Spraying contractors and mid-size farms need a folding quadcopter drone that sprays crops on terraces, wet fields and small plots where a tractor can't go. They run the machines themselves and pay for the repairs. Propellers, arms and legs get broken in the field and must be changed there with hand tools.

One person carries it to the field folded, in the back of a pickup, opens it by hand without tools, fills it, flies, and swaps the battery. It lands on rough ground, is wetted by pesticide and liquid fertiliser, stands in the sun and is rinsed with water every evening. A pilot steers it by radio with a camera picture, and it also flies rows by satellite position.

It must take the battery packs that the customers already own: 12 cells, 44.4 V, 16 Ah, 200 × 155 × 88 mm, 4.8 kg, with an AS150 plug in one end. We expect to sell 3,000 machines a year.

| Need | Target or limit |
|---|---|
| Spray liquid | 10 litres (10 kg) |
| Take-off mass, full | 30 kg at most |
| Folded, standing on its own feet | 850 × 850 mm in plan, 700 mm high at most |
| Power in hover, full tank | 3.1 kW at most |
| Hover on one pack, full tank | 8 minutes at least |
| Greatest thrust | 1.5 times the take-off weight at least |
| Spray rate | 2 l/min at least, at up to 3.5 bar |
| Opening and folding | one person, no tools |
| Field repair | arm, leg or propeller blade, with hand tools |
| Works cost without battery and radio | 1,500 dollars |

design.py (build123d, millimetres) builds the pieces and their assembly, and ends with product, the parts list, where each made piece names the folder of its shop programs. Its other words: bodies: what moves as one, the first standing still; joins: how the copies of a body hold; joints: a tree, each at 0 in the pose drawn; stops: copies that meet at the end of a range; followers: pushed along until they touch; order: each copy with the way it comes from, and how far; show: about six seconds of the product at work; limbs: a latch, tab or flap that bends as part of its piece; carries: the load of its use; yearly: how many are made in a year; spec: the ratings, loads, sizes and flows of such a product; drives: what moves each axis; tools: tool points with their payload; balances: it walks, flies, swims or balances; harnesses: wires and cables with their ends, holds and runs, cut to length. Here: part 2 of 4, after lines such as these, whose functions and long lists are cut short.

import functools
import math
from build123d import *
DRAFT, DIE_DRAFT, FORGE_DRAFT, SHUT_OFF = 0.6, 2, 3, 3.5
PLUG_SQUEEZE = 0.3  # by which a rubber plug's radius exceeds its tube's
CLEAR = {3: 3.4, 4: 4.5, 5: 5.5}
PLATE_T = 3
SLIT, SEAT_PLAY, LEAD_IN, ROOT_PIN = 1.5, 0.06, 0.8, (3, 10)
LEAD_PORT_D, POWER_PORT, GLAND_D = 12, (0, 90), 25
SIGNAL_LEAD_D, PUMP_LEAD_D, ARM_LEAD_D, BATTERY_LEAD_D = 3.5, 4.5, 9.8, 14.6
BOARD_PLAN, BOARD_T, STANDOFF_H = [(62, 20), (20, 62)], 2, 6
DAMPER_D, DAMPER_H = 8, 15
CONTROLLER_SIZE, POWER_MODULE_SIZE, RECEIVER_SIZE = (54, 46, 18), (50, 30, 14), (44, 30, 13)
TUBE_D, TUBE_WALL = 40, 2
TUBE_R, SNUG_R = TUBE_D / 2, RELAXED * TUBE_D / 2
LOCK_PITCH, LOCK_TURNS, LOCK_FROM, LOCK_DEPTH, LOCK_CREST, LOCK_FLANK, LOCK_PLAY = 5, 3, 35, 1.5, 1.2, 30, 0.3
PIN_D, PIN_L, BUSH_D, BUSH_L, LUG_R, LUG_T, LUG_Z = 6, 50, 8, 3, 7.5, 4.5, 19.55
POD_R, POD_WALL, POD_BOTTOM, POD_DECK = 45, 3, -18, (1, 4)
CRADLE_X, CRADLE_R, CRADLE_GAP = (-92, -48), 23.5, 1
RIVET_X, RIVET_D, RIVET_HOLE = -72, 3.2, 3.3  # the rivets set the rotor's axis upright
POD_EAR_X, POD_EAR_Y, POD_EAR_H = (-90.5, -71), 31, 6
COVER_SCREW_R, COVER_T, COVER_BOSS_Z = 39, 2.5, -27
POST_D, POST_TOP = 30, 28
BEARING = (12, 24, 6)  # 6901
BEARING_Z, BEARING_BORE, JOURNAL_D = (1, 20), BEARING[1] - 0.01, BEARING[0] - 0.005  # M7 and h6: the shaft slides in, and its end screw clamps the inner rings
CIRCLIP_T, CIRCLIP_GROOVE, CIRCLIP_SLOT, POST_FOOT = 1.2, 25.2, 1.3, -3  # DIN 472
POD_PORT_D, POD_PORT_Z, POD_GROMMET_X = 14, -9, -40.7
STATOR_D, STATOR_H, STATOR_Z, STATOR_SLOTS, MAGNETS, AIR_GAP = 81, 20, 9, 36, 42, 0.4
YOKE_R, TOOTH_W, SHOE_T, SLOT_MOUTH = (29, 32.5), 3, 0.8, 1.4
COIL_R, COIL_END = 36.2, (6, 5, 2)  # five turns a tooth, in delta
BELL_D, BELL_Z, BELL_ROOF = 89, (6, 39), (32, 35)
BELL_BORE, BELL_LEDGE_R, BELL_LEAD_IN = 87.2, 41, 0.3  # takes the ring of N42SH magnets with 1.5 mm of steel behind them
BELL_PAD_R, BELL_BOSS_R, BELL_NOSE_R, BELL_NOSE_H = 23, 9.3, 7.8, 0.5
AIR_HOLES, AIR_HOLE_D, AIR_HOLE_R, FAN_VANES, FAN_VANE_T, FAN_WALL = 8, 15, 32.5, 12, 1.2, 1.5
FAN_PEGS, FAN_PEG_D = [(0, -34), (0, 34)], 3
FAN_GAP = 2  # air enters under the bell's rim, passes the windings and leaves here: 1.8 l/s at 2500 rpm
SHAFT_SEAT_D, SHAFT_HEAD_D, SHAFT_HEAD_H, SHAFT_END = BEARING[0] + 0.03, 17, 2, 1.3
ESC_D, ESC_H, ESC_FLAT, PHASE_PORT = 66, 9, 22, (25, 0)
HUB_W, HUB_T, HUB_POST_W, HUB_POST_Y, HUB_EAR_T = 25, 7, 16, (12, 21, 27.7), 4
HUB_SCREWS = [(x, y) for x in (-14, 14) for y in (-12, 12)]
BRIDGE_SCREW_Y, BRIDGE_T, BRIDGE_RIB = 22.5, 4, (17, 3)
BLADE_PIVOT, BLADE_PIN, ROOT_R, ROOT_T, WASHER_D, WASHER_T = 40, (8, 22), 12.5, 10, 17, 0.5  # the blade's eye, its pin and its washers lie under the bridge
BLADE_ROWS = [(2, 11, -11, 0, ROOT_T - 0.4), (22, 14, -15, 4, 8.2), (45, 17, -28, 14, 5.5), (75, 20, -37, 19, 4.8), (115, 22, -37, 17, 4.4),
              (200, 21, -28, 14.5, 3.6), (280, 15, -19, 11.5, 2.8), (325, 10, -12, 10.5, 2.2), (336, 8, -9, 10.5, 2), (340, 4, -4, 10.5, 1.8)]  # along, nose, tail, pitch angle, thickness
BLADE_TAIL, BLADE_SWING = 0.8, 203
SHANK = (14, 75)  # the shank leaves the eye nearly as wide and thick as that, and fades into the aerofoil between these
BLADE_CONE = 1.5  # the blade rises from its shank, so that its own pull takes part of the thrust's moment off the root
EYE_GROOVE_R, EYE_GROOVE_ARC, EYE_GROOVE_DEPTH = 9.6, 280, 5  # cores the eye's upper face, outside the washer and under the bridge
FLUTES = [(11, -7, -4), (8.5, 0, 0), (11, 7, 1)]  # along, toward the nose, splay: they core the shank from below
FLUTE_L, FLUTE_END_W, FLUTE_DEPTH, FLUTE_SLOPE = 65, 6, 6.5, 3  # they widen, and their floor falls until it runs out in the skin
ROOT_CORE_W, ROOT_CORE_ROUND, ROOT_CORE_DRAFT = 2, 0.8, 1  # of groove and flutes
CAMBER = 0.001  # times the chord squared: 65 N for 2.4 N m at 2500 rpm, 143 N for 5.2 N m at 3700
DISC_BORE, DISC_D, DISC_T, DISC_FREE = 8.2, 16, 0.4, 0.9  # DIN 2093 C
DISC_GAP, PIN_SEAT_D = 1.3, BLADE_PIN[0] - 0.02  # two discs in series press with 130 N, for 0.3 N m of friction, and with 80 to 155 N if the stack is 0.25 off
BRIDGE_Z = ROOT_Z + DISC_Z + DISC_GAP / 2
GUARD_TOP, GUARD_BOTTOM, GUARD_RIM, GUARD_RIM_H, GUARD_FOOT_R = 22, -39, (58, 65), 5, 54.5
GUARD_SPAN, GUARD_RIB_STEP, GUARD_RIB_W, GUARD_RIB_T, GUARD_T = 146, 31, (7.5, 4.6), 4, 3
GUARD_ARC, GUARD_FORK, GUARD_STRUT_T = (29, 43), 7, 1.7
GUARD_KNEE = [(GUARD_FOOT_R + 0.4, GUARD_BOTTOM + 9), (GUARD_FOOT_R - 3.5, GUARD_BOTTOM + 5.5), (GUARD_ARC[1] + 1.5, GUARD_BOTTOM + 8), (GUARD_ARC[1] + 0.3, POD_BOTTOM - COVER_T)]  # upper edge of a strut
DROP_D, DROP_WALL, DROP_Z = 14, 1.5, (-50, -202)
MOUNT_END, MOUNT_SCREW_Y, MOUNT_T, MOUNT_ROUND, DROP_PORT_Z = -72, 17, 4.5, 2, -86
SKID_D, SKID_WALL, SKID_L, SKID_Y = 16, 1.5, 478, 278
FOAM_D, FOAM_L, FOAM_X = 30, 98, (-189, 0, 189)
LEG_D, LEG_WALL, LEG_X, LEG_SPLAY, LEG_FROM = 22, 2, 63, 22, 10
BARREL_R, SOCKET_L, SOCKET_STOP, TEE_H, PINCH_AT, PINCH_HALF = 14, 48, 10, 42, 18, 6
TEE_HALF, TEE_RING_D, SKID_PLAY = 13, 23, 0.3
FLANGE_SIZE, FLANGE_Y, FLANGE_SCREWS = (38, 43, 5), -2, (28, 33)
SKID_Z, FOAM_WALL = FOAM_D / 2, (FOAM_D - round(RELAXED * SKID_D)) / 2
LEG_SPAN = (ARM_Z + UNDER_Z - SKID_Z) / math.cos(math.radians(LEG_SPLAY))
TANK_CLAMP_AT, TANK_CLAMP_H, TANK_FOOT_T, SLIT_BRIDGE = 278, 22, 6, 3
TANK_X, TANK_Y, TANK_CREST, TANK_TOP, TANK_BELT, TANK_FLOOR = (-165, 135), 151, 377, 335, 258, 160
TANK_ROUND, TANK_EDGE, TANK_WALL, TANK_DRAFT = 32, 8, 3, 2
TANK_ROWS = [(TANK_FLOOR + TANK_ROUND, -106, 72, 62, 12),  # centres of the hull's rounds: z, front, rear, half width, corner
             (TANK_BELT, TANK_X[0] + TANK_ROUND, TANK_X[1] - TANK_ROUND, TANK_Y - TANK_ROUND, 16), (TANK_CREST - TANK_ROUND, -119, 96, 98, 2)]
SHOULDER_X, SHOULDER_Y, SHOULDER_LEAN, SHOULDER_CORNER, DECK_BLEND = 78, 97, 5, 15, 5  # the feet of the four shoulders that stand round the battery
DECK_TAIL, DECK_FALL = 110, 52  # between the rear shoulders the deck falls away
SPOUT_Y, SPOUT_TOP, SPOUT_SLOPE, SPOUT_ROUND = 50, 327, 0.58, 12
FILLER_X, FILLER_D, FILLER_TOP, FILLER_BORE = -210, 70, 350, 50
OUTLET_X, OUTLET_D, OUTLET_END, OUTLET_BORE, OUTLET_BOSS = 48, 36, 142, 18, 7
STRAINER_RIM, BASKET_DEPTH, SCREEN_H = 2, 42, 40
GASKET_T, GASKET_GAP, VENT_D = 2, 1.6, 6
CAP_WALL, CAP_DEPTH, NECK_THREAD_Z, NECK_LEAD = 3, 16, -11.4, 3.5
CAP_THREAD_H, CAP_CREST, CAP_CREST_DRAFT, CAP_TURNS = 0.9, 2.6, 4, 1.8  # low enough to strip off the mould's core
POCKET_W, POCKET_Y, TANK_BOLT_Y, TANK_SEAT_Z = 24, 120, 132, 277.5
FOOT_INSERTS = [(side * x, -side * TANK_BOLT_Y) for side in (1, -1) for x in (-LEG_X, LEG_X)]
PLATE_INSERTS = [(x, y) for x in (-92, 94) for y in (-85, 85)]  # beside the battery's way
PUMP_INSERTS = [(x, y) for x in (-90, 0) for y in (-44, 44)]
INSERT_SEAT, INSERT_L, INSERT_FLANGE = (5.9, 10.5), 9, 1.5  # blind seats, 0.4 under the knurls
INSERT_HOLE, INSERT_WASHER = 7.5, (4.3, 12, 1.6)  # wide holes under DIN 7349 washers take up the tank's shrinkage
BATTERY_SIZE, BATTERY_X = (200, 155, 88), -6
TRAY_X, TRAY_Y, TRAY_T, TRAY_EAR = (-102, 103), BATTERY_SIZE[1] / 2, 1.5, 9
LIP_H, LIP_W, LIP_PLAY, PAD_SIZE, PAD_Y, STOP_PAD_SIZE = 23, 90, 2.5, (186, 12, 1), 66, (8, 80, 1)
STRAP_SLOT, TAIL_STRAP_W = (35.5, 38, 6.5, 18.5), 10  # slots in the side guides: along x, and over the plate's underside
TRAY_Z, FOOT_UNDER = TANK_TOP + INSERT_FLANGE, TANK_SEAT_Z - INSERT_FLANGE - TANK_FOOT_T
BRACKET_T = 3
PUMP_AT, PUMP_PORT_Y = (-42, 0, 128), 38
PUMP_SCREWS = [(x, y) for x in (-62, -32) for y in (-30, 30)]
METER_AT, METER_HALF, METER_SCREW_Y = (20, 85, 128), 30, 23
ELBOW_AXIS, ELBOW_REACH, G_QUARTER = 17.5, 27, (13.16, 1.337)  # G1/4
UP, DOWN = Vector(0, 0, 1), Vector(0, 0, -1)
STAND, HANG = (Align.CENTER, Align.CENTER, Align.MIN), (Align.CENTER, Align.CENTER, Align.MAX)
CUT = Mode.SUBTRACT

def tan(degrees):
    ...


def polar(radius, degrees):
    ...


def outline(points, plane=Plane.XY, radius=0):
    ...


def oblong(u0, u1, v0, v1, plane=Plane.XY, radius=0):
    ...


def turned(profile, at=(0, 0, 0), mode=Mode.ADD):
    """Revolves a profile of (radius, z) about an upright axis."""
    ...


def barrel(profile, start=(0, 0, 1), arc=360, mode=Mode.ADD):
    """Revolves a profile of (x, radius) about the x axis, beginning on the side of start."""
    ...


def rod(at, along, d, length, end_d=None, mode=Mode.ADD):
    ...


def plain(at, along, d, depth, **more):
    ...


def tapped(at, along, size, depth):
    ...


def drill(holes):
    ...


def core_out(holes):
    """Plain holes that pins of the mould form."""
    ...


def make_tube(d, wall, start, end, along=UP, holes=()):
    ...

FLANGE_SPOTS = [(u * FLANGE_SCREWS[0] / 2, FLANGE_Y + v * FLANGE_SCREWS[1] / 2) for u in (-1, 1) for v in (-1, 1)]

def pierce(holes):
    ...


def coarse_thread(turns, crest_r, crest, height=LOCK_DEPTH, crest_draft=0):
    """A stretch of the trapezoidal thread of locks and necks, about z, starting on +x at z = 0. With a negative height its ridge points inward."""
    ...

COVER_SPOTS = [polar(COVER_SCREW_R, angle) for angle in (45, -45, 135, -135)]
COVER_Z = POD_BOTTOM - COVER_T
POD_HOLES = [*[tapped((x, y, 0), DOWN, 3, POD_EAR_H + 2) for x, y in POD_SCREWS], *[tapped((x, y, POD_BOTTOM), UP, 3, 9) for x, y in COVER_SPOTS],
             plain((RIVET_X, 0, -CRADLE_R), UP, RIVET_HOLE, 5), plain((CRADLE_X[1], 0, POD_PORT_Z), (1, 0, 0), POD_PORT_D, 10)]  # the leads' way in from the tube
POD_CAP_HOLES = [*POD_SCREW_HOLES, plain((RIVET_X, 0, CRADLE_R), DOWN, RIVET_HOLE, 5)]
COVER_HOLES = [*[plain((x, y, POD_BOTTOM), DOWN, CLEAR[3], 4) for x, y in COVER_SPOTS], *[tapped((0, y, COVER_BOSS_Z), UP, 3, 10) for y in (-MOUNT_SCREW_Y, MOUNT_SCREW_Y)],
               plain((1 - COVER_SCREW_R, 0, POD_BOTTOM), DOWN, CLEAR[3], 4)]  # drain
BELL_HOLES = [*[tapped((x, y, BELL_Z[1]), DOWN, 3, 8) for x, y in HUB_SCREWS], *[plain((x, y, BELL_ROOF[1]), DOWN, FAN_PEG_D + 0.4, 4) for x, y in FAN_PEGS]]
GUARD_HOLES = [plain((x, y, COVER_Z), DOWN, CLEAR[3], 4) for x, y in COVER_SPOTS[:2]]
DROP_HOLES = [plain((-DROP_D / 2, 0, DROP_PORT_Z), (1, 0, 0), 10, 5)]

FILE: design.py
def make_pod_base(finished=True):
    lean, inner = tan(DIE_DRAFT), POD_R - POD_WALL
    mouth, stop = CRADLE_X
    with BuildPart() as base:
        turned([(0, POD_BOTTOM), (POD_R + POD_BOTTOM * lean, POD_BOTTOM), (POD_R, 0), (POD_R - 0.3, POD_DECK[1]), (0, POD_DECK[1])])
        barrel([(mouth, 0), (mouth, TUBE_R + 1), (mouth + 1, CRADLE_R), (-30, CRADLE_R), (-26, 0)], start=(0, -1, 0), arc=180)
        under = Plane((0, 0, 0), x_dir=(1, 0, 0), z_dir=DOWN)
        extrude(outline([(-72, 27), (-58, 27), (-22, 38.5), (-22, -38.5), (-58, -27), (-72, -27)], under), 4, taper=DIE_DRAFT)  # webs from the cradle to the cup
        extrude(oblong(*POD_EAR_X, -POD_EAR_Y, POD_EAR_Y, under, 4), POD_EAR_H, taper=DIE_DRAFT)
        barrel([(mouth - 1, 0), (mouth - 1, TUBE_R), (stop - 0.5, TUBE_R), (stop + 1.5, 0)], mode=CUT)
        turned([(0, -30), (POD_R + 0.5, -30), (POD_R - 0.4, POD_BOTTOM), (inner, POD_BOTTOM), (inner - 0.8, POD_DECK[0] - 1), (inner - 1.8, POD_DECK[0]), (0, POD_DECK[0])], mode=CUT)
        for x, y in COVER_SPOTS:
            rod((x, y, POD_BOTTOM), UP, 8.6, POD_DECK[0] - POD_BOTTOM + 0.5, 10)
        rod((stop - 8, 0, -CRADLE_R - 0.2), UP, 7, 1.5, 8)  # pad for the gate
        for y in (-18, 18):  # cores out the lump between cradle and cup
            rod((stop + 3.6, y, -20), UP, 4.8, 17, 3.6, mode=CUT)
        rod((*PHASE_PORT, POD_DECK[0]), UP, 13, POD_DECK[1] - POD_DECK[0], 13.4, mode=CUT)
        bore, lip = BEARING_BORE / 2, BEARING_Z[1] + BEARING[2]
        shoulder = [(0, POST_FOOT), (POST_D / 2 + 0.3, POST_FOOT), (POST_D / 2 + 0.6, POD_DECK[0]), (POST_D / 2 + 2.3, POD_DECK[0]), (POST_D / 2 + 2, STATOR_Z)]
        if finished:
            turned([*shoulder, (POST_D / 2 - 0.02, STATOR_Z), (POST_D / 2 - 0.02, POST_TOP - 0.5), (POST_D / 2 - 0.52, POST_TOP), (0, POST_TOP)])
            turned([(0, POST_FOOT), (bore + 0.5, POST_FOOT), (bore, POST_FOOT + 0.5), (bore, lip), (bore - 2, lip), (bore - 2.1, POST_TOP), (0, POST_TOP)], mode=CUT)
            rod((0, 0, BEARING_Z[0]), DOWN, CIRCLIP_GROOVE, CIRCLIP_SLOT, mode=CUT)
        else:
            turned([*shoulder, (POST_D / 2 + 0.7, STATOR_Z), (POST_D / 2 + 0.2, POST_TOP - 0.72), (POST_D / 2 - 0.52, POST_TOP), (0, POST_TOP)])
            turned([(0, POST_FOOT), (bore + 0.5, POST_FOOT), (bore - 0.25, POST_FOOT + 0.75), (bore - 1.2, lip), (bore - 2, lip), (bore - 2.1, POST_TOP), (0, POST_TOP)], mode=CUT)
        if finished:
            drill(POD_HOLES)
    return base.part


def make_pod_cap(finished=True):
    mouth, stop = CRADLE_X
    with BuildPart() as cap:
        barrel([(mouth, 0), (mouth, TUBE_R + 1), (mouth + 1, CRADLE_R), (stop + 1, CRADLE_R), (stop + 2.6, 0)], start=(0, 1, 0), arc=180)
        extrude(oblong(*POD_EAR_X, -POD_EAR_Y, POD_EAR_Y, Plane.XY.offset(CRADLE_GAP), 4), POD_EAR_H, taper=DIE_DRAFT)
        barrel([(mouth - 1, 0), (mouth - 1, TUBE_R), (stop - 0.8, TUBE_R), (stop + 0.6, 0)], mode=CUT)
        split(bisect_by=Plane.XY.offset(CRADLE_GAP))
        with BuildSketch(Plane.XY.offset(14)) as windows:
            with Locations((RIVET_X - 10, 0), (RIVET_X + 10, 0)):
                SlotOverall(22, 8, rotation=90)
        extrude(windows.sketch, 12, taper=-4, mode=CUT)
        if finished:
            drill(POD_CAP_HOLES)
    return cap.part


def make_pod_cover(finished=True):
    with BuildPart() as cover:
        turned([(0, COVER_Z), (POD_R - 1.2, COVER_Z), (POD_R - 0.8, POD_BOTTOM), (0, POD_BOTTOM)])
        under = Plane((0, 0, COVER_Z), x_dir=(1, 0, 0), z_dir=DOWN)
        for x, half in ((-33, 16), (-26, 19), (-18, 32), (-9, 36), (0, 38), (9, 22), (18, 16)):  # cooling fins under the speed controller
            extrude(oblong(x - 1.2, x + 1.2, -half, half, under), COVER_Z - COVER_BOSS_Z, taper=3)
        for y in (-MOUNT_SCREW_Y, MOUNT_SCREW_Y):
            rod((0, y, COVER_Z), DOWN, 7.6, COVER_Z - COVER_BOSS_Z, 7)
        if finished:
            drill(COVER_HOLES)
    return cover.part


BEARING_TOP = BEARING_Z[1] + BEARING[2]
BELL_OUTSIDE = [(BELL_PAD_R - 0.4, BELL_Z[1]), (BELL_PAD_R, BELL_Z[1] - 0.4), (BELL_PAD_R, BELL_ROOF[1]), (BELL_D / 2 - 0.8, BELL_ROOF[1]), (BELL_D / 2, BELL_ROOF[1] - 0.8)]
BELL_RIM = [(BELL_D / 2, BELL_Z[0] + 0.4), (BELL_D / 2 - 0.4, BELL_Z[0])]
BELL_INSIDE = [(BELL_BORE / 2 + BELL_LEAD_IN, BELL_Z[0]), (BELL_BORE / 2, BELL_Z[0] + BELL_LEAD_IN), (BELL_BORE / 2, STATOR_Z + STATOR_H + 1), (BELL_LEDGE_R, STATOR_Z + STATOR_H + 1), (BELL_LEDGE_R, BELL_ROOF[0])]
BELL_BOSS = [(BELL_BOSS_R, BELL_ROOF[0]), (BELL_BOSS_R, BEARING_TOP + BELL_NOSE_H), (BELL_NOSE_R, BEARING_TOP + BELL_NOSE_H), (BELL_NOSE_R, BEARING_TOP)]
BELL_SEAT = [(BEARING[0] / 2, BEARING_TOP), (BEARING[0] / 2, BELL_Z[1] - 0.4), (BEARING[0] / 2 + 0.4, BELL_Z[1])]
AIR_SPOTS = [polar(AIR_HOLE_R, 360 / AIR_HOLES * (k + 0.5)) for k in range(AIR_HOLES)]
SHAFT_PROFILE = [(JOURNAL_D / 2 - 0.5, SHAFT_END), (JOURNAL_D / 2, SHAFT_END + 0.5), (JOURNAL_D / 2, BEARING_TOP + 0.3), (SHAFT_SEAT_D / 2, BEARING_TOP + 0.8),
                 (SHAFT_SEAT_D / 2, BELL_Z[1]), (SHAFT_HEAD_D / 2, BELL_Z[1]), (SHAFT_HEAD_D / 2, BELL_Z[1] + SHAFT_HEAD_H)]


def make_bell():
    """Its boss is clamped between the shaft's head and the upper bearing. It is balanced with putty in its air holes"""
    with BuildPart() as bell:
        turned([*BELL_OUTSIDE, *BELL_RIM, *BELL_INSIDE, *BELL_BOSS, *BELL_SEAT])
        for x, y in AIR_SPOTS:
            rod((x, y, BELL_ROOF[0]), UP, AIR_HOLE_D, BELL_ROOF[1] - BELL_ROOF[0], mode=CUT)
        drill(BELL_HOLES)
    return bell.part


def make_fan_cover():
    """Roofs the bell's air holes against spray; the vanes under it throw the air out at its edge. Two pegs key it to the bell, and the hub holds it down."""
    bore, edge, foot, top = BELL_PAD_R + 0.25, BELL_D / 2 - 1, BELL_ROOF[1], BELL_Z[1] - 0.1
    with BuildPart() as cover:
        turned([(bore, foot), (bore + FAN_WALL, foot), (bore + FAN_WALL + 0.1, top - FAN_WALL), (edge - 3.8, top - FAN_WALL), (edge - 1, foot + FAN_GAP), (edge, foot + FAN_GAP), (edge, foot + FAN_GAP + 0.8),
                (edge - 3.5, top), (bore + 0.05, top)])
        with BuildSketch(Plane.XY.offset(foot)) as vanes:
            with PolarLocations((bore + edge) / 2, FAN_VANES, 180 / FAN_VANES):
                Rectangle(edge - bore - 2, FAN_VANE_T)
        extrude(vanes.sketch, top - FAN_WALL - foot + 0.2, taper=-1)
        for x, y in FAN_PEGS:  # each peg hangs from a post, under a pad that the hub crushes
            r = FAN_PEG_D / 2
            turned([(0, foot - 2.7), (r - 0.4, foot - 2.7), (r, foot - 2.2), (r, foot), (r + 0.8, foot), (r + 0.9, top - 0.5), (r, top), (r - 0.2, BELL_Z[1] + 0.03), (0, BELL_Z[1] + 0.03)], (x, y, 0))
    return cover.part


SHAFT_HOLE = tapped((0, 0, SHAFT_END), UP, 5, 11)


def make_motor_shaft():
    with BuildPart() as shaft:
        turned([(0, SHAFT_END), *SHAFT_PROFILE, (0, SHAFT_PROFILE[-1][1])])
        drill([SHAFT_HOLE])
    return shaft.part


SPACER = (BEARING[1] - 0.2, 20, BEARING_Z[1] - BEARING_Z[0] - BEARING[2])
SHAFT_SPACER = (2 * BELL_NOSE_R, BEARING[0] + 0.1, SPACER[2])


def make_bearing_spacer():
    return make_tube(SPACER[0], (SPACER[0] - SPACER[1]) / 2, 0, SPACER[2])


def make_shaft_spacer():
    return make_tube(SHAFT_SPACER[0], (SHAFT_SPACER[0] - SHAFT_SPACER[1]) / 2, 0, SHAFT_SPACER[2])


HUB_H = BRIDGE_Z - BELL_Z[1]
PIN_SINK = (BLADE_PIN[1] - HUB_H + HUB_T) / 2  # the blade pin's depth in hub and bridge
HUB_HOLES = [*[plain((x, y, HUB_EAR_T), DOWN, CLEAR[3], HUB_EAR_T + 1) for x, y in HUB_SCREWS], *[tapped((0, y, HUB_H), DOWN, 4, 11) for y in (-BRIDGE_SCREW_Y, BRIDGE_SCREW_Y)]]
BRIDGE_HOLES = [plain((0, y, BRIDGE_T + BRIDGE_RIB[1]), DOWN, CLEAR[4], 9) for y in (-BRIDGE_SCREW_Y, BRIDGE_SCREW_Y)]


def stadium(width, z=0):
    with BuildSketch(Plane.XY.offset(z)) as sketch:
        SlotCenterToCenter(2 * BLADE_PIVOT, width, rotation=90)
    return sketch.sketch


def make_hub(finished=True):
    with BuildPart() as hub:
        extrude(stadium(HUB_W - 4), HUB_T, taper=FORGE_DRAFT)
        for y in (-BLADE_PIVOT, BLADE_PIVOT):
            rod((0, y, 0), UP, HUB_W, HUB_T, HUB_W - 2 * HUB_T * tan(FORGE_DRAFT))
        with BuildSketch() as ears:
            with Locations(*[(0, y) for _, y in HUB_SCREWS[:2]]):
                SlotCenterToCenter(2 * HUB_SCREWS[-1][0], 9)
            Rectangle(2 * HUB_SCREWS[-1][0] + 1, 2 * HUB_SCREWS[-1][1])
        extrude(ears.sketch, HUB_EAR_T, taper=FORGE_DRAFT)
        half, (back, shoulder, tip) = HUB_POST_W / 2, HUB_POST_Y
        post = extrude(outline([(-half, back), (half, back), (half, shoulder), (0, tip), (-half, shoulder)], Plane.XY.offset(HUB_T), 4), HUB_H - HUB_T, mode=Mode.PRIVATE).solid()
        post = post.draft(post.faces().filter_by(Plane.XY, reverse=True), Plane.XY.offset(HUB_T), FORGE_DRAFT)
        add([post, Rot(0, 0, 180) * post])  # the bridge's two posts, whose flanks stop the blades
        if finished:
            rod((0, 0, 0), UP, SHAFT_HEAD_D + 0.1, SHAFT_HEAD_H + 0.5, mode=CUT)  # centres on the shaft's head
            for y in (-BLADE_PIVOT, BLADE_PIVOT):
                rod((0, y, HUB_T), DOWN, PIN_SEAT_D, PIN_SINK, mode=CUT)
                rod((0, y, HUB_T), DOWN, BLADE_PIN[0] - 0.4, PIN_SINK + 0.6, mode=CUT)  # room for the reamer
            drill(HUB_HOLES)
    return hub.part


def make_bridge(finished=True):
    with BuildPart() as bridge:
        extrude(stadium(HUB_W), BRIDGE_T, taper=FORGE_DRAFT)
        fillet(bridge.edges().group_by(Axis.Z)[-1], 1.5)
        extrude(stadium(BRIDGE_RIB[0], BRIDGE_T), BRIDGE_RIB[1], taper=10)
        fillet(bridge.edges().group_by(Axis.Z)[-1], 1.5)
        for y in (-BRIDGE_SCREW_Y, BRIDGE_SCREW_Y):  # the rib swells round the screws
            rod((0, y, BRIDGE_T), UP, BRIDGE_RIB[0] + 4, BRIDGE_RIB[1] - 0.8, BRIDGE_RIB[0])
        if finished:
            for y in (-BLADE_PIVOT, BLADE_PIVOT):
                rod((0, y, 0), UP, BLADE_PIN[0] + 0.04, PIN_SINK + 0.4, mode=CUT)
            drill(BRIDGE_HOLES)
    return bridge.part


def blunt(along):
    """1 in the blade's shank, 0 in its wing."""
    return (1 + math.cos(math.pi * min(max((along - SHANK[0]) / (SHANK[1] - SHANK[0]), 0), 1))) / 2


def blade_stations(hand):
    """The rows at close steps: for each, its chord's plane (x toward the nose for hand 1, toward the tail for -1), nose, tail and thickness."""
    stations = []
    for along in (2, 12, 22, 33, 45, 60, 75, 95, 115, 140, 170, 200, 230, 255, 280, 300, 315, 325, 332, 337, 340):
        k = max(i for i, row in enumerate(BLADE_ROWS[:-1]) if row[0] <= along)
        before, a, b, after = (BLADE_ROWS[min(max(i, 0), len(BLADE_ROWS) - 1)] for i in range(k - 1, k + 3))
        step = b[0] - a[0]
        t = (along - a[0]) / step
        nose, tail, angle, thick = ((1 + 2 * t) * (1 - t) ** 2 * a[i] + t * t * (3 - 2 * t) * b[i] + step * t * (1 - t) * ((1 - t) * (b[i] - before[i]) / (b[0] - before[0]) - t * (after[i] - a[i]) / (after[0] - a[0]))
                                    for i in range(1, 5))
        rise = max(along - SHANK[0], 0) * tan(BLADE_CONE)
        stations.append((Plane((along, 0, rise - blunt(along) * CAMBER * (nose - tail) ** 2), x_dir=(0, *polar(1, hand * angle)), z_dir=(1, 0, 0)), hand * nose, hand * tail, thick))
    return stations


def mean_line(nose, tail, share):
    return Vector(nose + (tail - nose) * share, 4 * CAMBER * (nose - tail) ** 2 * share * (1 - share))


def aerofoil(plane, nose, tail, thick):
    shape = [(u, wing + blunt(plane.origin.X) * (shank - wing))  # share of the chord; share of the thickness in the wing and in the shank
             for u, wing, shank in ((0.03, 0.42, 0.55), (0.12, 0.8, 0.9), (0.32, 1, 1), (0.55, 0.86, 1), (0.8, 0.48, 0.94), (0.92, 0.21, 0.65), (1, 0, 0))]
    top, bottom = ([tuple(mean_line(nose, tail, u) + (0, side * (BLADE_TAIL * u + (thick - BLADE_TAIL * u) * v) / 2)) for u, v in shape] for side in (1, -1))
    with BuildSketch(plane) as section:
        with BuildLine():
            steps = [math.sqrt(u) for u, _ in shape]
            add(Edge.make_spline([Vector(*p) for p in (*top[::-1], (nose, 0), *bottom)], parameters=[*[-s for s in steps[::-1]], 0, *steps]))
            Line(bottom[-1], top[-1])
        make_face()
    return section.sketch


def root_core(plan, floor):
    """The room that a round-edged fin of the mould leaves in the root, from its floor outward."""
    with BuildPart() as core:
        for fin in extrude(plan, ROOT_T, dir=floor.z_dir, mode=Mode.PRIVATE).solids():
            add(fin.draft(fin.faces().filter_by(floor, reverse=True), floor, -ROOT_CORE_DRAFT))
        fillet(core.edges().group_by(Axis(floor.origin, floor.z_dir))[0], ROOT_CORE_ROUND)
    return core.part


def eye_groove():
    """Parts the pin's boss from the eye's rim, on the side that the thrust compresses."""
    floor = Plane.XY.offset(ROOT_T / 2 - EYE_GROOVE_DEPTH)
    with BuildSketch(floor) as plan:
        with BuildLine(mode=Mode.PRIVATE) as path:
            CenterArc((0, 0), EYE_GROOVE_R, 180 - EYE_GROOVE_ARC / 2, EYE_GROOVE_ARC)
        SlotArc(path.edge(), ROOT_CORE_W)
    return root_core(plan.sketch, floor)


def shank_flutes(hand):
    """They fan out with the shank, and leave four ribs under its upper skin."""
    floor = Plane((0, 0, FLUTE_DEPTH - ROOT_T / 2), x_dir=(1, 0, -tan(FLUTE_SLOPE)), z_dir=(-tan(FLUTE_SLOPE), 0, -1))
    with BuildSketch(floor) as plan:
        with Locations(*[Pos(x, -hand * y) * Rot(0, 0, -hand * splay) for x, y, splay in FLUTES]):
            Polygon((0, ROOT_CORE_W / 2), (0, -ROOT_CORE_W / 2), (FLUTE_L, -FLUTE_END_W / 2), (FLUTE_L, FLUTE_END_W / 2), align=None)
        fillet(plan.vertices(), ROOT_CORE_ROUND + 0.1)
    return root_core(plan.sketch, floor)


def make_blade(hand):
    """Along +x from its pivot; hand 1 turns anticlockwise seen from above, -1 clockwise. Blades are weighed and paired."""
    with BuildPart() as blade:
        loft([aerofoil(*station) for station in blade_stations(hand)])
        turned([(0, -ROOT_T / 2), (ROOT_R - 0.15, -ROOT_T / 2), (ROOT_R, -0.2), (ROOT_R - 0.15, ROOT_T / 2), (0, ROOT_T / 2)])
        rod((0, 0, -ROOT_T), UP, BLADE_PIN[0] + 0.2, 2 * ROOT_T, mode=CUT)
        add([eye_groove(), shank_flutes(hand)], mode=CUT)
    return blade.part


def make_guard():
    """A basket round the outer half of the motor. Five tapered ribs carry the rim; at the foot ring each forks into two struts, which are braced up to the arc that is screwed on."""
    (rim_in, rim_out), (arc_in, arc_out) = GUARD_RIM, GUARD_ARC
    foot, top, under, bottom = GUARD_FOOT_R, GUARD_TOP, GUARD_TOP - GUARD_RIM_H, GUARD_BOTTOM
    toe = foot + GUARD_RIB_T - 0.4

    def arc(profile, span):
        start = Plane((0, 0, 0), x_dir=(*polar(1, -span / 2), 0), z_dir=(*polar(1, -span / 2 - 90), 0))
        revolve(outline(profile, start), Axis.Z, span)

    with BuildPart() as strut:
        extrude(outline([(toe, GUARD_KNEE[0][1]), *GUARD_KNEE, (arc_in + 0.5, GUARD_KNEE[-1][1]), (arc_in + 1, bottom + 6), (toe - 1, bottom), (toe - 0.2, bottom + 1)], Plane.XZ), GUARD_STRUT_T, both=True)
        extrude(oblong(20, 80, -GUARD_STRUT_T / 2, GUARD_STRUT_T / 2, Plane.XY.offset(bottom - 1)), 25, taper=-DRAFT, mode=Mode.INTERSECT)
    with BuildPart() as rib:
        loft([oblong(r, r + GUARD_RIB_T, -wide / 2, wide / 2, Plane.XY.offset(z)) for r, z, wide in zip((rim_in - 0.7, foot), (under + 0.5, bottom + 2), GUARD_RIB_W)], ruled=True)
        add([Pos(toe, side * 1.4, 0) * Rot(0, 0, -side * GUARD_FORK) * Pos(-toe, 0, 0) * strut.part for side in (1, -1)])
    with BuildPart() as guard:
        arc([(rim_in + 0.3, top), (rim_in + 2, top), (rim_out - 0.3, under + 2), (rim_out, under), (rim_in, under)], GUARD_SPAN)
        arc([(foot - 1.8, bottom + 5), (foot + 0.4, bottom + 5), (foot + 0.3, bottom + 2.6), (foot - 1.7, bottom + 2.6)], 4 * GUARD_RIB_STEP)
        arc([(arc_in, COVER_Z), (arc_out, COVER_Z), (arc_out - 0.2, COVER_Z - GUARD_T), (arc_in + 0.2, COVER_Z - GUARD_T)], GUARD_SPAN + 4)
        for k in range(-2, 3):
            add(Rot(0, 0, k * GUARD_RIB_STEP) * rib.part)
        core_out(GUARD_HOLES)
    return guard.part


def make_drop_mount():
    with BuildPart() as mount:
        with BuildSketch(Plane((0, 0, COVER_BOSS_Z), x_dir=(1, 0, 0), z_dir=DOWN)):
            SlotOverall(2 * MOUNT_SCREW_Y + 12, 27, rotation=90)
        extrude(amount=MOUNT_T, taper=2)
        rod((0, 0, COVER_BOSS_Z), DOWN, 24, COVER_BOSS_Z - MOUNT_END, 22)
        fillet(mount.edges(Select.NEW).group_by(Axis.Z)[0], 1.2)
        web = (DROP_Z[0] + MOUNT_ROUND, DROP_Z[0] + MOUNT_ROUND + 3)
        turned([(0, COVER_BOSS_Z), (8.5, COVER_BOSS_Z), (8, web[1]), (0, web[1])], mode=CUT)
        turned([(0, MOUNT_END), (DROP_D / 2 + 0.9, MOUNT_END), (DROP_D / 2 + 0.25, MOUNT_END + 1), (DROP_D / 2 + 0.01, web[0]), (0, web[0])], mode=CUT)
        fillet(mount.edges().filter_by(GeomType.CIRCLE).filter_by_position(Axis.Z, web[0] - 0.1, web[1] + 0.1), MOUNT_ROUND)
        for y in (-MOUNT_SCREW_Y, MOUNT_SCREW_Y):
            rod((0, y, COVER_BOSS_Z), DOWN, CLEAR[3], MOUNT_T, mode=CUT)
    return mount.part


def make_drop_tube():
    return make_tube(DROP_D, DROP_WALL, DROP_Z[1], DROP_Z[0], UP, DROP_HOLES)


# ======== Landing gear

LEVEL = Rot(LEG_SPLAY, 0, 0)  # the floor's directions, seen from a leg

LEGS = [Rot(0, 0, turn) * Pos(x, -SKID_Y, SKID_Z) * Rot(-LEG_SPLAY, 0, 0) for turn in (0, 180) for x in (-LEG_X, LEG_X)]
TANK_CLAMP_ORIGIN = (LEGS[0] * Pos(0, 0, TANK_CLAMP_AT)).position
FOOT_Y, FOOT_Z = -TANK_BOLT_Y - TANK_CLAMP_ORIGIN.Y, FOOT_UNDER - TANK_CLAMP_ORIGIN.Z
SOCKET_PINCH_Z, TANK_PINCH_Z, TEE_PINCH_Z = (8 - SOCKET_L,), (-4.5, 4.5), TEE_H - 6


def pinch_holes(heights):
    return [hole for z in heights for hole in (plain((PINCH_HALF, -PINCH_AT, z), (-1, 0, 0), CLEAR[3], PINCH_HALF - 0.5), tapped((-0.5, -PINCH_AT, z), (-1, 0, 0), 3, PINCH_HALF + 1))]


SOCKET_HOLES = [*pinch_holes(SOCKET_PINCH_Z), *[tapped(Plane(LEVEL).from_local_coords((u, v, 0)), -Plane(LEVEL).z_dir, 3, FLANGE_SIZE[2] + 1.5) for u, v in FLANGE_SPOTS]]
TANK_CLAMP_HOLES = [*pinch_holes(TANK_PINCH_Z), plain(Plane(LEVEL).from_local_coords((0, FOOT_Y, FOOT_Z)), Plane(LEVEL).z_dir, CLEAR[4], TANK_FOOT_T + 1)]
TEE_HOLES = [plain((PINCH_AT, -PINCH_HALF, TEE_PINCH_Z), (0, 1, 0), CLEAR[3], 2 * PINCH_HALF + 1), plain((0, -12, 0), (0, 1, 0), 3.2, 25)]
SKID_HOLES = [plain((x, -SKID_D / 2, 0), (0, 1, 0), 3.2, SKID_D + 1) for x in (-LEG_X, LEG_X)]


def leg_seat(mouth, floor, finished):
    """The bore for a leg: cored with draft, then bored."""
    way = math.copysign(1, floor - mouth)
    wide, narrow = (LEG_D / 2 + SEAT_PLAY / 2,) * 2 if finished else (LEG_D / 2 - 0.2, LEG_D / 2 - 0.2 - abs(floor - mouth) * tan(1.6))
    turned([(0, mouth), (LEG_D / 2 + 0.6, mouth), (wide, mouth + way * (LEG_D / 2 + 0.6 - wide)), (narrow, floor), (0, floor)], mode=CUT)


def slit(mouth, end, plane=Plane.XZ):
    with BuildPart() as wedge:
        extrude(outline([(-1.4, mouth), (1.4, mouth), (SLIT / 2, end), (-SLIT / 2, end)], plane), 30)
    return wedge.part


SOCKET_SLIT, TANK_CLAMP_SLIT, TEE_SLIT = (-SOCKET_L, 24 - SOCKET_L), (-TANK_CLAMP_H / 2, TANK_CLAMP_H / 2 - SLIT_BRIDGE), (TEE_H, TEE_H - 17, Plane.YZ)


def make_leg_socket(finished=True):
    """Its origin is where the leg's axis meets the lower plate."""
    length, width, thick = FLANGE_SIZE
    with BuildPart() as socket:
        rod((0, 0, -SOCKET_L), UP, 2 * BARREL_R, SOCKET_L + 10)
        extrude(LEVEL * oblong(FLANGE_Y - width / 2, FLANGE_Y + width / 2, -thick - 0.5, 3, Plane.YZ), length / 2, taper=DIE_DRAFT, both=True)
        split(bisect_by=Plane(LEVEL), keep=Keep.BOTTOM)
        extrude(oblong(-PINCH_AT - 5, -8, 1 - SOCKET_L, 15 - SOCKET_L, Plane.YZ, 3), PINCH_HALF, taper=DIE_DRAFT, both=True)
        leg_seat(-SOCKET_L, -SOCKET_STOP, finished)
        rod((0, 0, -SOCKET_STOP), UP, LEG_D - 4, 2 * SOCKET_STOP, LEG_D - 2, mode=CUT)
        add(slit(*SOCKET_SLIT), mode=CUT)
        if finished:
            drill(SOCKET_HOLES)
    return socket.part


def make_tank_clamp(finished=True):
    half = TANK_CLAMP_H / 2
    with BuildPart() as clamp:
        rod((0, 0, -half), UP, 2 * BARREL_R, TANK_CLAMP_H)
        extrude(oblong(-PINCH_AT - 4.5, -8, 1.5 - half, half - 1.5, Plane.YZ, 3), PINCH_HALF, taper=DIE_DRAFT, both=True)
        extrude(LEVEL * oblong(8, FOOT_Y + 7, FOOT_Z, FOOT_Z + TANK_FOOT_T, Plane.YZ, 1.5), 7, taper=DIE_DRAFT, both=True)
        leg_seat(-half, half, finished)
        add(slit(*TANK_CLAMP_SLIT), mode=CUT)
        if finished:
            extrude(oblong(-SLIT / 2, SLIT / 2, half - SLIT_BRIDGE, half, Plane.XZ), 30, mode=CUT)
            drill(TANK_CLAMP_HOLES)
    return clamp.part


def skid_seat(side):
    with BuildPart() as seat:
        rod((0, 0, 0), (side, 0, 0), SKID_D + SKID_PLAY, TEE_HALF + 1, SKID_D + 2 * SKID_PLAY)
    return seat.part


def make_skid_tee(finished=True):
    with BuildPart() as tee:
        turned([(0, 0), (8.5, 0), (10, 5.5), (BARREL_R - 0.5, 10.5), (BARREL_R - 0.5, TEE_H), (0, TEE_H)])
        rod((-TEE_HALF, 0, 0), (1, 0, 0), TEE_RING_D, 2 * TEE_HALF)
        for side in (1, -1):  # seats of the cross screw and its nut
            rod((0, side * 9, 0), (0, side, 0), 9, 3, 8)
        extrude(oblong(8, PINCH_AT + 4.5, TEE_PINCH_Z - 5, TEE_PINCH_Z + 5, Plane.XZ, 3), PINCH_HALF, taper=1, both=True)
        leg_seat(TEE_H, LEG_FROM, finished)
        add(slit(*TEE_SLIT), mode=CUT)
        add([skid_seat(side) for side in (1, -1)], mode=CUT)
        core_out(TEE_HOLES)
    return tee.part


def make_leg():
    return make_tube(LEG_D, LEG_WALL, LEG_FROM, LEG_SPAN - SOCKET_STOP)


def make_skid():
    return make_tube(SKID_D, SKID_WALL, -SKID_L / 2, SKID_L / 2, (1, 0, 0), SKID_HOLES)


def make_skid_foam():
    return make_tube(FOAM_D, FOAM_WALL, -FOAM_L / 2, FOAM_L / 2, (1, 0, 0))


def make_skid_plug():
    bore = SKID_D / 2 - SKID_WALL
    with BuildPart() as plug:
        turned([(3.5, -12), (bore - 0.8, -12), (bore + PLUG_SQUEEZE, -10), (bore + PLUG_SQUEEZE, 0), (9.5, 0), (9.3, 6), (8, 7.5), (0, 7.5), (0, 3), (3, 3)])
    return plug.part


# ======== Tank

FILLER, OUTLET = Pos(FILLER_X, 0, FILLER_TOP), Pos(OUTLET_X, 0, OUTLET_END) * Rot(180, 0, 0)
CHIN = Plane((TANK_X[0], 0, TANK_BELT), z_dir=(SPOUT_SLOPE, 0, 1))  # through the hull's widest line


def tank_hull(inset):
    """A well-rounded hull, sunk to a deck between four shoulders."""
    sunk = 70 * tan(SHOULDER_LEAN) - inset
    with BuildPart() as shoulder:
        extrude(oblong(SHOULDER_X - sunk, 300, SHOULDER_Y - sunk, 300, Plane.XY.offset(TANK_TOP - 70), SHOULDER_CORNER + sunk), 140, taper=SHOULDER_LEAN)
    with BuildPart() as trough:
        with BuildSketch(Plane.XZ) as side:
            tail, sky = TANK_X[1] + 4, TANK_CREST + 10
            Polygon((-200, TANK_TOP), (DECK_TAIL, TANK_TOP), (tail, TANK_TOP - (tail - DECK_TAIL) * tan(DECK_FALL)), (tail, sky), (-200, sky), align=None)
            fillet(side.vertices().sort_by_distance((DECK_TAIL, TANK_TOP))[0], 16)
            if inset:
                offset(amount=inset, kind=Kind.INTERSECTION)
        extrude(amount=200, both=True)
        add([Rot(0, 0, turn) * one for turn in (0, 180) for one in (shoulder.solid(), shoulder.solid().mirror(Plane.XZ))], mode=CUT)
        floor = [face.edges() for face in trough.faces() if face.normal_at().Z < -0.3]
        feet = [edge for edge in trough.edges() if sum(edge in edges for edges in floor) == 1]
        fillet([edge for edge in feet if abs(edge.center().X) > 1 and abs(edge.center().Y) > 1], DECK_BLEND + inset)
    with BuildPart() as hull:
        ConvexPolyhedron([(x + u * corner, side * (y - v * corner), z) for z, front, rear, y, corner in TANK_ROWS
                          for side in (1, -1) for x, way in ((front, 1), (rear, -1)) for u, v in ((way, 0), (0, 0.6))])
        offset(amount=TANK_ROUND - inset)
        add(trough.part, mode=CUT)
        fillet(hull.edges(Select.NEW), TANK_EDGE - inset)
    return hull.part


@functools.cache
def tank_body(inset):
    with BuildPart() as spout:
        r, top = SPOUT_Y - SPOUT_ROUND, SPOUT_TOP - SPOUT_ROUND
        with BuildSketch(Plane.XY.offset(top)):
            with Locations((FILLER_X, 0)):
                Circle(r)
            add(oblong(FILLER_X, TANK_X[0] + 35, -r, r))
        extrude(amount=TANK_FLOOR - top)
        draft(spout.faces().filter_by(Plane.XY, reverse=True), Plane.XY.offset(top), TANK_DRAFT)
        split(bisect_by=CHIN)
        offset(amount=SPOUT_ROUND - inset)
    with BuildPart() as body:
        add(tank_hull(inset))
        add(spout.part)
        fillet(body.edges(Select.NEW), 2 + inset)
        for x, d, root, cap in ((FILLER_X, FILLER_D, SPOUT_TOP, FILLER_TOP), (OUTLET_X, OUTLET_D, TANK_FLOOR, OUTLET_END)):
            way = math.copysign(1, cap - root)
            end = cap - way * GASKET_GAP
            r, blend, lead = d / 2 - inset, 1 + 0.6 * inset, NECK_LEAD - 0.6 * inset
            turned([(0, root - way * 8), (r + blend, root - way * 8), (r + blend, root - way * inset), (r, root + way * (blend - inset)), (r, end - way * (inset + lead)),
                    (r - lead, end - way * inset), (0, end - way * inset)], (x, 0, 0))
        for x in (-LEG_X, LEG_X):
            for side in (1, -1):  # the tank rests on the clamps' feet with the ceilings of four pockets
                across = sorted((side * (POCKET_Y - inset), side * (TANK_Y + 30)))
                ceiling = oblong(x - POCKET_W / 2 - inset, x + POCKET_W / 2 + inset, *across, Plane.XY.offset(TANK_SEAT_Z + inset), 8 + inset)
                pocket = extrude(ceiling, -90, taper=-TANK_DRAFT, mode=Mode.PRIVATE)
                add(pocket.fillet(2 + inset, pocket.edges().group_by(Axis.Z)[-1]), mode=CUT)
                fillet(body.edges(Select.NEW), 6 - inset)
        if not inset:
            for neck, d in ((FILLER, FILLER_D), (OUTLET, OUTLET_D)):
                add(neck * Pos(0, 0, NECK_THREAD_Z) * Rot(0, 0, 90) * coarse_thread(0.9, d / 2 + LOCK_DEPTH, LOCK_CREST))
    return body.part


TANK_HOLES = [plain((OUTLET_X, 0, OUTLET_END), UP, OUTLET_BORE, 6), plain((FILLER_X, 0, FILLER_TOP), DOWN, FILLER_BORE, 6)]
INSERTS = [Pos(x, y, z) * Rot(turn, 0, 0) for points, z, turn in ((PLATE_INSERTS, TANK_TOP, 0), (PUMP_INSERTS, TANK_FLOOR, 180), (FOOT_INSERTS, TANK_SEAT_Z, 180)) for x, y in points]


def insert_seat():
    with BuildPart() as seat:
        rod((0, 0, 1), DOWN, INSERT_SEAT[0], INSERT_SEAT[1] + 1)
    return seat.part


def insert_boss():
    """The wall as it closes over the mould's pin for an insert's seat."""
    r, depth = INSERT_SEAT[0] / 2 + TANK_WALL, INSERT_SEAT[1] + TANK_WALL
    with BuildPart() as boss:
        rod((0, 0, -1), DOWN, 2 * r, depth - 1)
        fillet(boss.edges().filter_by(GeomType.CIRCLE).sort_by(Axis.Z)[0], TANK_WALL)
    return boss.part


def make_tank():
    with BuildPart() as tank:
        add(tank_body(0))
        add(tank_body(TANK_WALL), mode=CUT)
        add([place * insert_boss() for place in INSERTS])
        add([place * insert_seat() for place in INSERTS], mode=CUT)
        drill(TANK_HOLES)
    return tank.part


def screw_cap(neck_d, ribs):
    """A ribbed cap whose ceiling, at z = 0, presses the gasket on the neck."""
    bore, r = neck_d / 2 + LOCK_DEPTH + 0.2, neck_d / 2 + CAP_WALL + 0.7
    turned([(0, 0), (bore - 0.3, 0), (bore + 0.16, -CAP_DEPTH), (r + 0.3, -CAP_DEPTH), (r, CAP_WALL - 1.5), (r - 1.5, CAP_WALL), (0, CAP_WALL)])
    with PolarLocations(r - 0.2, ribs, 5):
        rod((0, 0, -CAP_DEPTH), UP, 2.8, CAP_DEPTH + 1, 2)
    add(Pos(0, 0, NECK_THREAD_Z - LOCK_PITCH / 2) * Rot(0, 0, 90) * coarse_thread(CAP_TURNS, bore - CAP_THREAD_H, CAP_CREST, -CAP_THREAD_H, CAP_CREST_DRAFT))


def make_filler_cap():
    with BuildPart() as cap:
        screw_cap(FILLER_D, 24)
        rod((0, 0, 0), UP, VENT_D, CAP_WALL, mode=CUT)
    return cap.part


OUTLET_CAP_HOLES = [plain((0, 0, OUTLET_BOSS), DOWN, 11.8, 13, tap=G_QUARTER[0], tap_depth=10, pitch=G_QUARTER[1])]


def make_outlet_cap(finished=True):
    with BuildPart() as cap:
        screw_cap(OUTLET_D, 12)
        rod((0, 0, 0), UP, 20, OUTLET_BOSS, 19.6)
        rod((0, 0, OUTLET_BOSS), DOWN, 11.3, OUTLET_BOSS, 11, mode=CUT)
        if finished:
            drill(OUTLET_CAP_HOLES)
    return cap.part


LIPS = [Rot(0, 0, angle) * Pos(face - TRAY_T, 0, 0)  # the front stop and the two side guides, from where their bends begin
        for angle, face in ((180, BATTERY_SIZE[0] / 2 - BATTERY_X + STOP_PAD_SIZE[2]), (90, BATTERY_SIZE[1] / 2 + LIP_PLAY), (-90, BATTERY_SIZE[1] / 2 + LIP_PLAY))]


def battery_plate_plan(lips=0):
    """The floor of the plate, with that much of each lip laid out flat."""
    with BuildSketch() as plan:
        add(oblong(*TRAY_X, -TRAY_Y, TRAY_Y))
        for x, y in PLATE_INSERTS[1::2]:
            add(oblong(x - TRAY_EAR, x + TRAY_EAR, -y - 8, y + 8, radius=6))
        for lip in LIPS:
            add(lip * oblong(-5, lips, -LIP_W / 2, LIP_W / 2, radius=3 if lips else 0))
        with Locations((BATTERY_X, 0)):
            with GridLocations(20, 64, 9, 2):
                SlotOverall(50, 11, rotation=90, mode=CUT)
        pierce({INSERT_HOLE: PLATE_INSERTS})
        for side in (1, -1) if lips else ():  # the tail strap's slots, laid out flat
            root = BATTERY_SIZE[1] / 2 + LIP_PLAY - TRAY_T + lips - LIP_H
            add(oblong(*STRAP_SLOT[:2], *sorted(side * (root + z) for z in STRAP_SLOT[2:]), radius=1), mode=CUT)
    return plan.sketch


def make_battery_plate():
    with BuildSketch(Plane.XZ) as bend:
        with Locations((0, 2 * TRAY_T)):
            Circle(2 * TRAY_T)
            Circle(TRAY_T, mode=CUT)
        add(oblong(0, 2 * TRAY_T, 0, 2 * TRAY_T), mode=Mode.INTERSECT)
        add(oblong(TRAY_T, 2 * TRAY_T, 2 * TRAY_T, LIP_H))
    with BuildPart() as lip:
        extrude(bend.sketch, LIP_W / 2, both=True)
        fillet(lip.edges().filter_by(Axis.X).group_by(Axis.Z)[-1], 3)
    with BuildPart() as plate:
        extrude(battery_plate_plan(), TRAY_T)
        add([place * lip.part for place in LIPS])
        extrude(oblong(*STRAP_SLOT, Plane.XZ, 1), 100, both=True, mode=CUT)  # the tail strap's slots
    return plate.part


def rubber_pad(length, width, thick):
    with BuildPart() as pad:
        with BuildSketch():
            RectangleRounded(length, width, 3)
        extrude(amount=thick)
    return pad.part


def make_battery_pad():
    """Two pads keep the battery from creeping; the tail strap blocks its way out."""
    return rubber_pad(*PAD_SIZE)


def make_stop_pad():
    """Keeps the battery's wrap off the front lip."""
    return rubber_pad(*STOP_PAD_SIZE)


BRACKET_SPOTS = [*[(PUMP_AT[0] + x, y) for x, y in PUMP_SCREWS], *[(METER_AT[0], METER_AT[1] + y) for y in (-METER_SCREW_Y, METER_SCREW_Y)]]
BRACKET_HOLES = [tapped((x, y, 0), UP, 3, BRACKET_T + 1) for x, y in BRACKET_SPOTS]


def make_pump_bracket(finished=True):
    with BuildPart() as bracket:
        with BuildSketch():
            add(outline([(-112, -53), (9, -53), (9, 42), (29, 54), (29, 116), (11, 116), (-14, 53), (-112, 53)], radius=5))
            add(oblong(-64, -8, -36, 36, radius=8), mode=CUT)
            add(oblong(-100, -76, -20, 20, radius=8), mode=CUT)
            pierce({INSERT_HOLE: PUMP_INSERTS})
        extrude(amount=BRACKET_T)
        if finished:
            drill(BRACKET_HOLES)
    return bracket.part


# ======== Bought: fasteners

def shank(d, length, key, head):
    turned([(0, 0), (d / 2, 0), (d / 2, 0.12 * d - length), (0.38 * d, -length), (0, -length)])
    with BuildSketch(Plane.XY.offset(head)) as socket:
        RegularPolygon(key / 2, 6, major_radius=False)
    extrude(socket.sketch, -0.4 * d, mode=CUT)


@functools.cache
def make_cap_screw(d, length):
    head, key = {3: (5.5, 2.5), 4: (7, 3), 5: (8.5, 4)}[d]  # ISO 4762
    with BuildPart() as screw:
        turned([(0, 0), (head / 2, 0), (head / 2, 0.9 * d), (0.45 * head, d), (0, d)])
        shank(d, length, key, d)
    return screw.part


@functools.cache
def make_button_screw(d, length):
    with BuildPart() as screw:  # ISO 7380
        with BuildSketch(Plane.XZ):
            with BuildLine():
                Polyline((0.45 * d, 0.55 * d), (0, 0.55 * d), (0, 0), (0.95 * d, 0), (0.95 * d, 0.08 * d))
                RadiusArc((0.45 * d, 0.55 * d), (0.95 * d, 0.08 * d), 1.1 * d)
            make_face()
        revolve(axis=Axis.Z)
        shank(d, length, d / 2 + 0.5, 0.55 * d)
    return screw.part


@functools.cache
def make_countersunk_screw(d, length):
    with BuildPart() as screw:  # ISO 10642
        turned([(0, 0), (1.12 * d, 0), (d / 2, -0.62 * d), (0, -0.62 * d)])
        shank(d, length, d / 2 + 0.5, 0)
    return screw.part


@functools.cache
def make_lock_nut(d):
    flats, height, overall = {3: (5.5, 2.4, 4), 4: (7, 3.2, 5), 5: (8, 4.7, 6.2)}[d]  # ISO 10511
    with BuildPart() as nut:
        with BuildSketch():
            RegularPolygon(flats / 2, 6, major_radius=False)
        extrude(amount=height)
        rod((0, 0, height), UP, 0.94 * flats, overall - height, 0.8 * flats)
        rod((0, 0, 0), UP, d, overall, mode=CUT)
    return nut.part


@functools.cache
def make_ring(bore, outside, height):
    return make_tube(outside, (outside - bore) / 2, 0, height)


def make_pivot_bolt():
    with BuildPart() as bolt:  # shoulder and thread as ISO 7379, under a low head
        turned([(0, -PIN_L), (PIN_D / 2 - 0.02, -PIN_L), (PIN_D / 2 - 0.02, 0), (5, 0), (5, 2.4), (4.4, 3), (0, 3)])
        shank(5, PIN_L + 9.5, 3, 3)
    return bolt.part


def make_pivot_bush():
    with BuildPart() as bush:
        turned([(PIN_D / 2 + 0.01, -BUSH_L), (BUSH_D / 2, -BUSH_L), (BUSH_D / 2, 0), (6, 0), (6, 1), (PIN_D / 2 + 0.01, 1)])
    return bush.part


def make_blade_pin():
    with BuildPart() as pin:  # ISO 2338
        rod((0, 0, 0), UP, *BLADE_PIN)
        chamfer(pin.edges().filter_by(GeomType.CIRCLE), 0.8)
    return pin.part


def make_disc_spring():
    with BuildPart() as disc:  # unloaded, hanging from its inner edge
        turned([(DISC_BORE / 2, 0), (DISC_BORE / 2, -DISC_T), (DISC_D / 2, -DISC_FREE), (DISC_D / 2, DISC_T - DISC_FREE)])
    return disc.part


def make_root_pin():
    r, length = ROOT_PIN[0] / 2, ROOT_PIN[1]
    with BuildPart() as pin:  # ISO 8752, sprung into its hole
        turned([(r - 0.6, 0), (r - 0.2, 0), (r, 0.6), (r, length - 0.6), (r - 0.2, length), (r - 0.6, length)])
        extrude(oblong(-r, 0, -0.1, 0.1), length, mode=CUT)
    return pin.part


def make_pod_rivet():
    r, back = RIVET_D / 2, TUBE_R - TUBE_WALL - CRADLE_R - 0.1
    with BuildPart() as rivet:  # as set
        turned([(0, 0.4), (1, 0.4), (1, 1.3), (2.2, 1.05), (3.35, 0.45), (3.35, 0), (r, 0), (r, back), (r + 0.6, back - 0.3), (r + 0.7, back - 1.3), (r, back - RIVET_D), (0, back - RIVET_D)])
    return rivet.part


def make_bearing_circlip():
    outer = CIRCLIP_GROOVE / 2
    with BuildPart() as ring:  # DIN 472, sprung into its groove
        with BuildSketch():
            Circle(outer)
            with Locations((0, -0.5)):
                Circle(outer - 2.1, mode=CUT)
            with PolarLocations(outer - 2.4, 2, 243, 108):  # lugs with their holes for the pliers
                RectangleRounded(4, 4.4, 0.5)
                Circle(1, mode=CUT)
            add(oblong(-2.6, 2.6, -outer, 0), mode=CUT)
        extrude(amount=CIRCLIP_T)
    return ring.part


def make_standoff():
    with BuildPart() as standoff:
        with BuildSketch():
            RegularPolygon(5.5 / 2, 6, major_radius=False)
        extrude(amount=STANDOFF_H)
        rod((0, 0, 0), DOWN, 3, 8)
        rod((0, 0, STANDOFF_H), DOWN, 3, 5, mode=CUT)
    return standoff.part


def make_damper():
    with BuildPart() as damper:
        rod((0, 0, 0), UP, DAMPER_D, DAMPER_H)
        rod((0, 0, 0), DOWN, 3, 6)
        rod((0, 0, DAMPER_H), DOWN, 3, 5, mode=CUT)
    return damper.part


def make_lead_grommet(lead_d):
    r, bore = LEAD_PORT_D / 2, lead_d / 2
    with BuildPart() as grommet:
        turned([(bore, -1), (bore + 1, -2), (r, -2), (r + 0.9, 0), (r, 0), (r, PLATE_T), (r + 2, PLATE_T), (r + 2, PLATE_T + 2), (bore + 1, PLATE_T + 2), (bore, PLATE_T + 1)])
    return grommet.part


def make_pod_grommet():
    r = POD_PORT_D / 2
    with BuildPart() as bush:
        turned([(ARM_LEAD_D / 2, -7), (r - 0.3, -7), (r + 0.2, -6), (r + 0.2, 0), (r + 1, 0), (r + 1, 1.5), (ARM_LEAD_D / 2, 1.5)])
    return bush.part


def hexagon(flats, z, height):
    with BuildSketch(Plane.XY.offset(z)) as sketch:
        RegularPolygon(flats / 2, 6, major_radius=False)
    extrude(sketch.sketch, height)


def make_cable_gland():
    r = GLAND_D / 2
    with BuildPart() as gland:  # M25 x 1.5, tightened on the leads
        turned([(0, -9), (r - 0.7, -9), (r, -8.3), (r, 0), (r + 2, 0), (r + 2, 20), (r + 1, 25), (r - 3, 28), (0, 28)])
        hexagon(30, 1, 5.5)
        hexagon(30, 7.5, 11)
        rod((0, 0, -9), UP, BATTERY_LEAD_D, 37, mode=CUT)
    return gland.part


def make_gland_nut():
    with BuildPart() as nut:
        hexagon(32, 0, 6)
        rod((0, 0, 0), UP, GLAND_D, 6, mode=CUT)
    return nut.part


def make_vent_valve():
    r = VENT_D / 2
    with BuildPart() as valve:  # its lips let air in, and shut against the liquid
        turned([(0, -9), (1, -9), (r - 0.3, -3), (r + 0.8, 0), (r + 0.2, 0), (r + 0.2, CAP_WALL), (r + 2, CAP_WALL), (r + 2, CAP_WALL + 1), (1.6, CAP_WALL + 1), (1.6, -3), (0, -8.4)])
    return valve.part


def make_tank_insert():
    """Pressed hot into its seat, down to the flange. It is drawn at the root of its two opposed knurls, which are 6.3 across"""
    r = INSERT_SEAT[0] / 2 + 0.03
    with BuildPart() as insert:
        turned([(2, -INSERT_L), (r - 0.3, -INSERT_L), (r, 1 - INSERT_L), (r, 0), (5.5, 0), (5.5, INSERT_FLANGE), (2, INSERT_FLANGE)])
    return insert.part


def make_strainer(bore, depth, ribs):
    """A basket that hangs in a neck by its rim, under the cap's ceiling at z = 0. The mesh in its windows is left out"""
    r, floor = bore / 2 - 0.3, -GASKET_GAP - depth
    with BuildPart() as strainer:
        turned([(0, floor), (r - 1, floor), (r, -GASKET_GAP), (r + STRAINER_RIM, -GASKET_GAP), (r + STRAINER_RIM, 0), (r - 1.2, 0), (r - 2.2, floor + 1.2), (0, floor + 1.2)])
        with BuildSketch(Plane.XY.offset(floor + 3)) as windows:
            Circle(r + 1)
            with PolarLocations(r, ribs, 180 / ribs):
                Rectangle(8, 2.5, mode=CUT)
        extrude(windows.sketch, depth - 7, mode=CUT)
    return strainer.part


# ======== Bought: motor and electronics

def make_stator():
    with BuildPart() as stator:
        with BuildSketch(Plane.XY.offset(STATOR_Z)):
            Circle(STATOR_D / 2)
            Circle(STATOR_D / 2 - SHOE_T, mode=CUT)
            with PolarLocations(STATOR_D / 2, STATOR_SLOTS, 180 / STATOR_SLOTS):
                Rectangle(4 * SHOE_T, SLOT_MOUTH, mode=CUT)
            with PolarLocations(YOKE_R[0], STATOR_SLOTS):
                Rectangle((STATOR_D - SHOE_T) / 2 - YOKE_R[0], TOOTH_W, align=(Align.MIN, Align.CENTER))
            Circle(YOKE_R[1])
            Circle(YOKE_R[0], mode=CUT)
        extrude(amount=STATOR_H)
        for z in (STATOR_Z - COIL_END[2], STATOR_Z + STATOR_H):
            with BuildSketch(Plane.XY.offset(z)):  # the coils' ends; their sides in the slots are left out
                with PolarLocations(COIL_R, STATOR_SLOTS):
                    Rectangle(*COIL_END[:2])
            extrude(amount=COIL_END[2])
        turned([(POST_D / 2, STATOR_Z), (YOKE_R[0] + 0.5, STATOR_Z), (YOKE_R[0] + 0.5, STATOR_Z + 3), (POST_D / 2 + 3, STATOR_Z + 3), (POST_D / 2 + 3, POST_TOP - 1), (POST_D / 2, POST_TOP - 1)])
        with PolarLocations(23.7, 8, 40, 320):  # air holes in the carrier
            rod((0, 0, STATOR_Z), UP, 10, 3, mode=CUT)
    return stator.part


def make_magnet_ring():
    with BuildPart() as ring:
        with BuildSketch(Plane.XY.offset(STATOR_Z - 1)):
            Circle(BELL_BORE / 2 - 0.02)
            Circle(STATOR_D / 2 + AIR_GAP, mode=CUT)
            with PolarLocations(STATOR_D / 2 + AIR_GAP, MAGNETS, 180 / MAGNETS):
                Rectangle(2.4, 1, mode=CUT)
        extrude(amount=STATOR_H + 2)
    return ring.part


def make_speed_controller():
    with BuildPart() as controller:
        with BuildSketch(Plane.XY.offset(POD_BOTTOM)):
            Circle(ESC_D / 2 - 0.5)
            add(oblong(-ESC_D, -ESC_FLAT, -ESC_D, ESC_D), mode=CUT)
        extrude(amount=ESC_H)
    return controller.part


# Sockets of each unit: pins, the middle of the mouth, the way out
CONTROLLER_SOCKETS = {"motors": (5, (-4, -23, 8), (0, -1, 0)), "radio": (4, (14, -23, 8), (0, -1, 0)), "power": (6, (27, 2, 9), (1, 0, 0)), "pump": (2, (-27, -4, 9), (-1, 0, 0)),
                      "antenna 2": (4, (-27, 6, 9), (-1, 0, 0)), "antenna 1": (4, (27, -14, 9), (1, 0, 0)), "flow": (3, (27, 14, 9), (1, 0, 0))}
POWER_MODULE_SOCKETS = {"out": (6, (14, -4, POWER_MODULE_SIZE[2]), (0, 0, 1))}
RECEIVER_SOCKETS = {"controller": (4, (14, -7, RECEIVER_SIZE[2]), (0, 0, 1)), "camera": (5, (-12, -4, RECEIVER_SIZE[2]), (0, 0, 1))}
BATTERY_SOCKET = (BATTERY_SIZE[0] / 2 + 2, 50, 30)


def socket_plane(mouth, out):
    return Plane(mouth, x_dir=(0, 1, 0) if out[0] else (1, 0, 0), z_dir=out)


def make_module(size, sockets):
    with BuildPart() as module:
        with BuildSketch():
            RectangleRounded(*size[:2], 3)
        extrude(amount=size[2])
        chamfer(module.edges().group_by(Axis.Z)[-1], 1.5)
        for pins, mouth, out in sockets.values():
            with Locations(socket_plane(mouth, out)):
                Box(1.25 * pins + 1.5, 4.4, 3.2, align=HANG, mode=CUT)  # JST GH
    return module.part
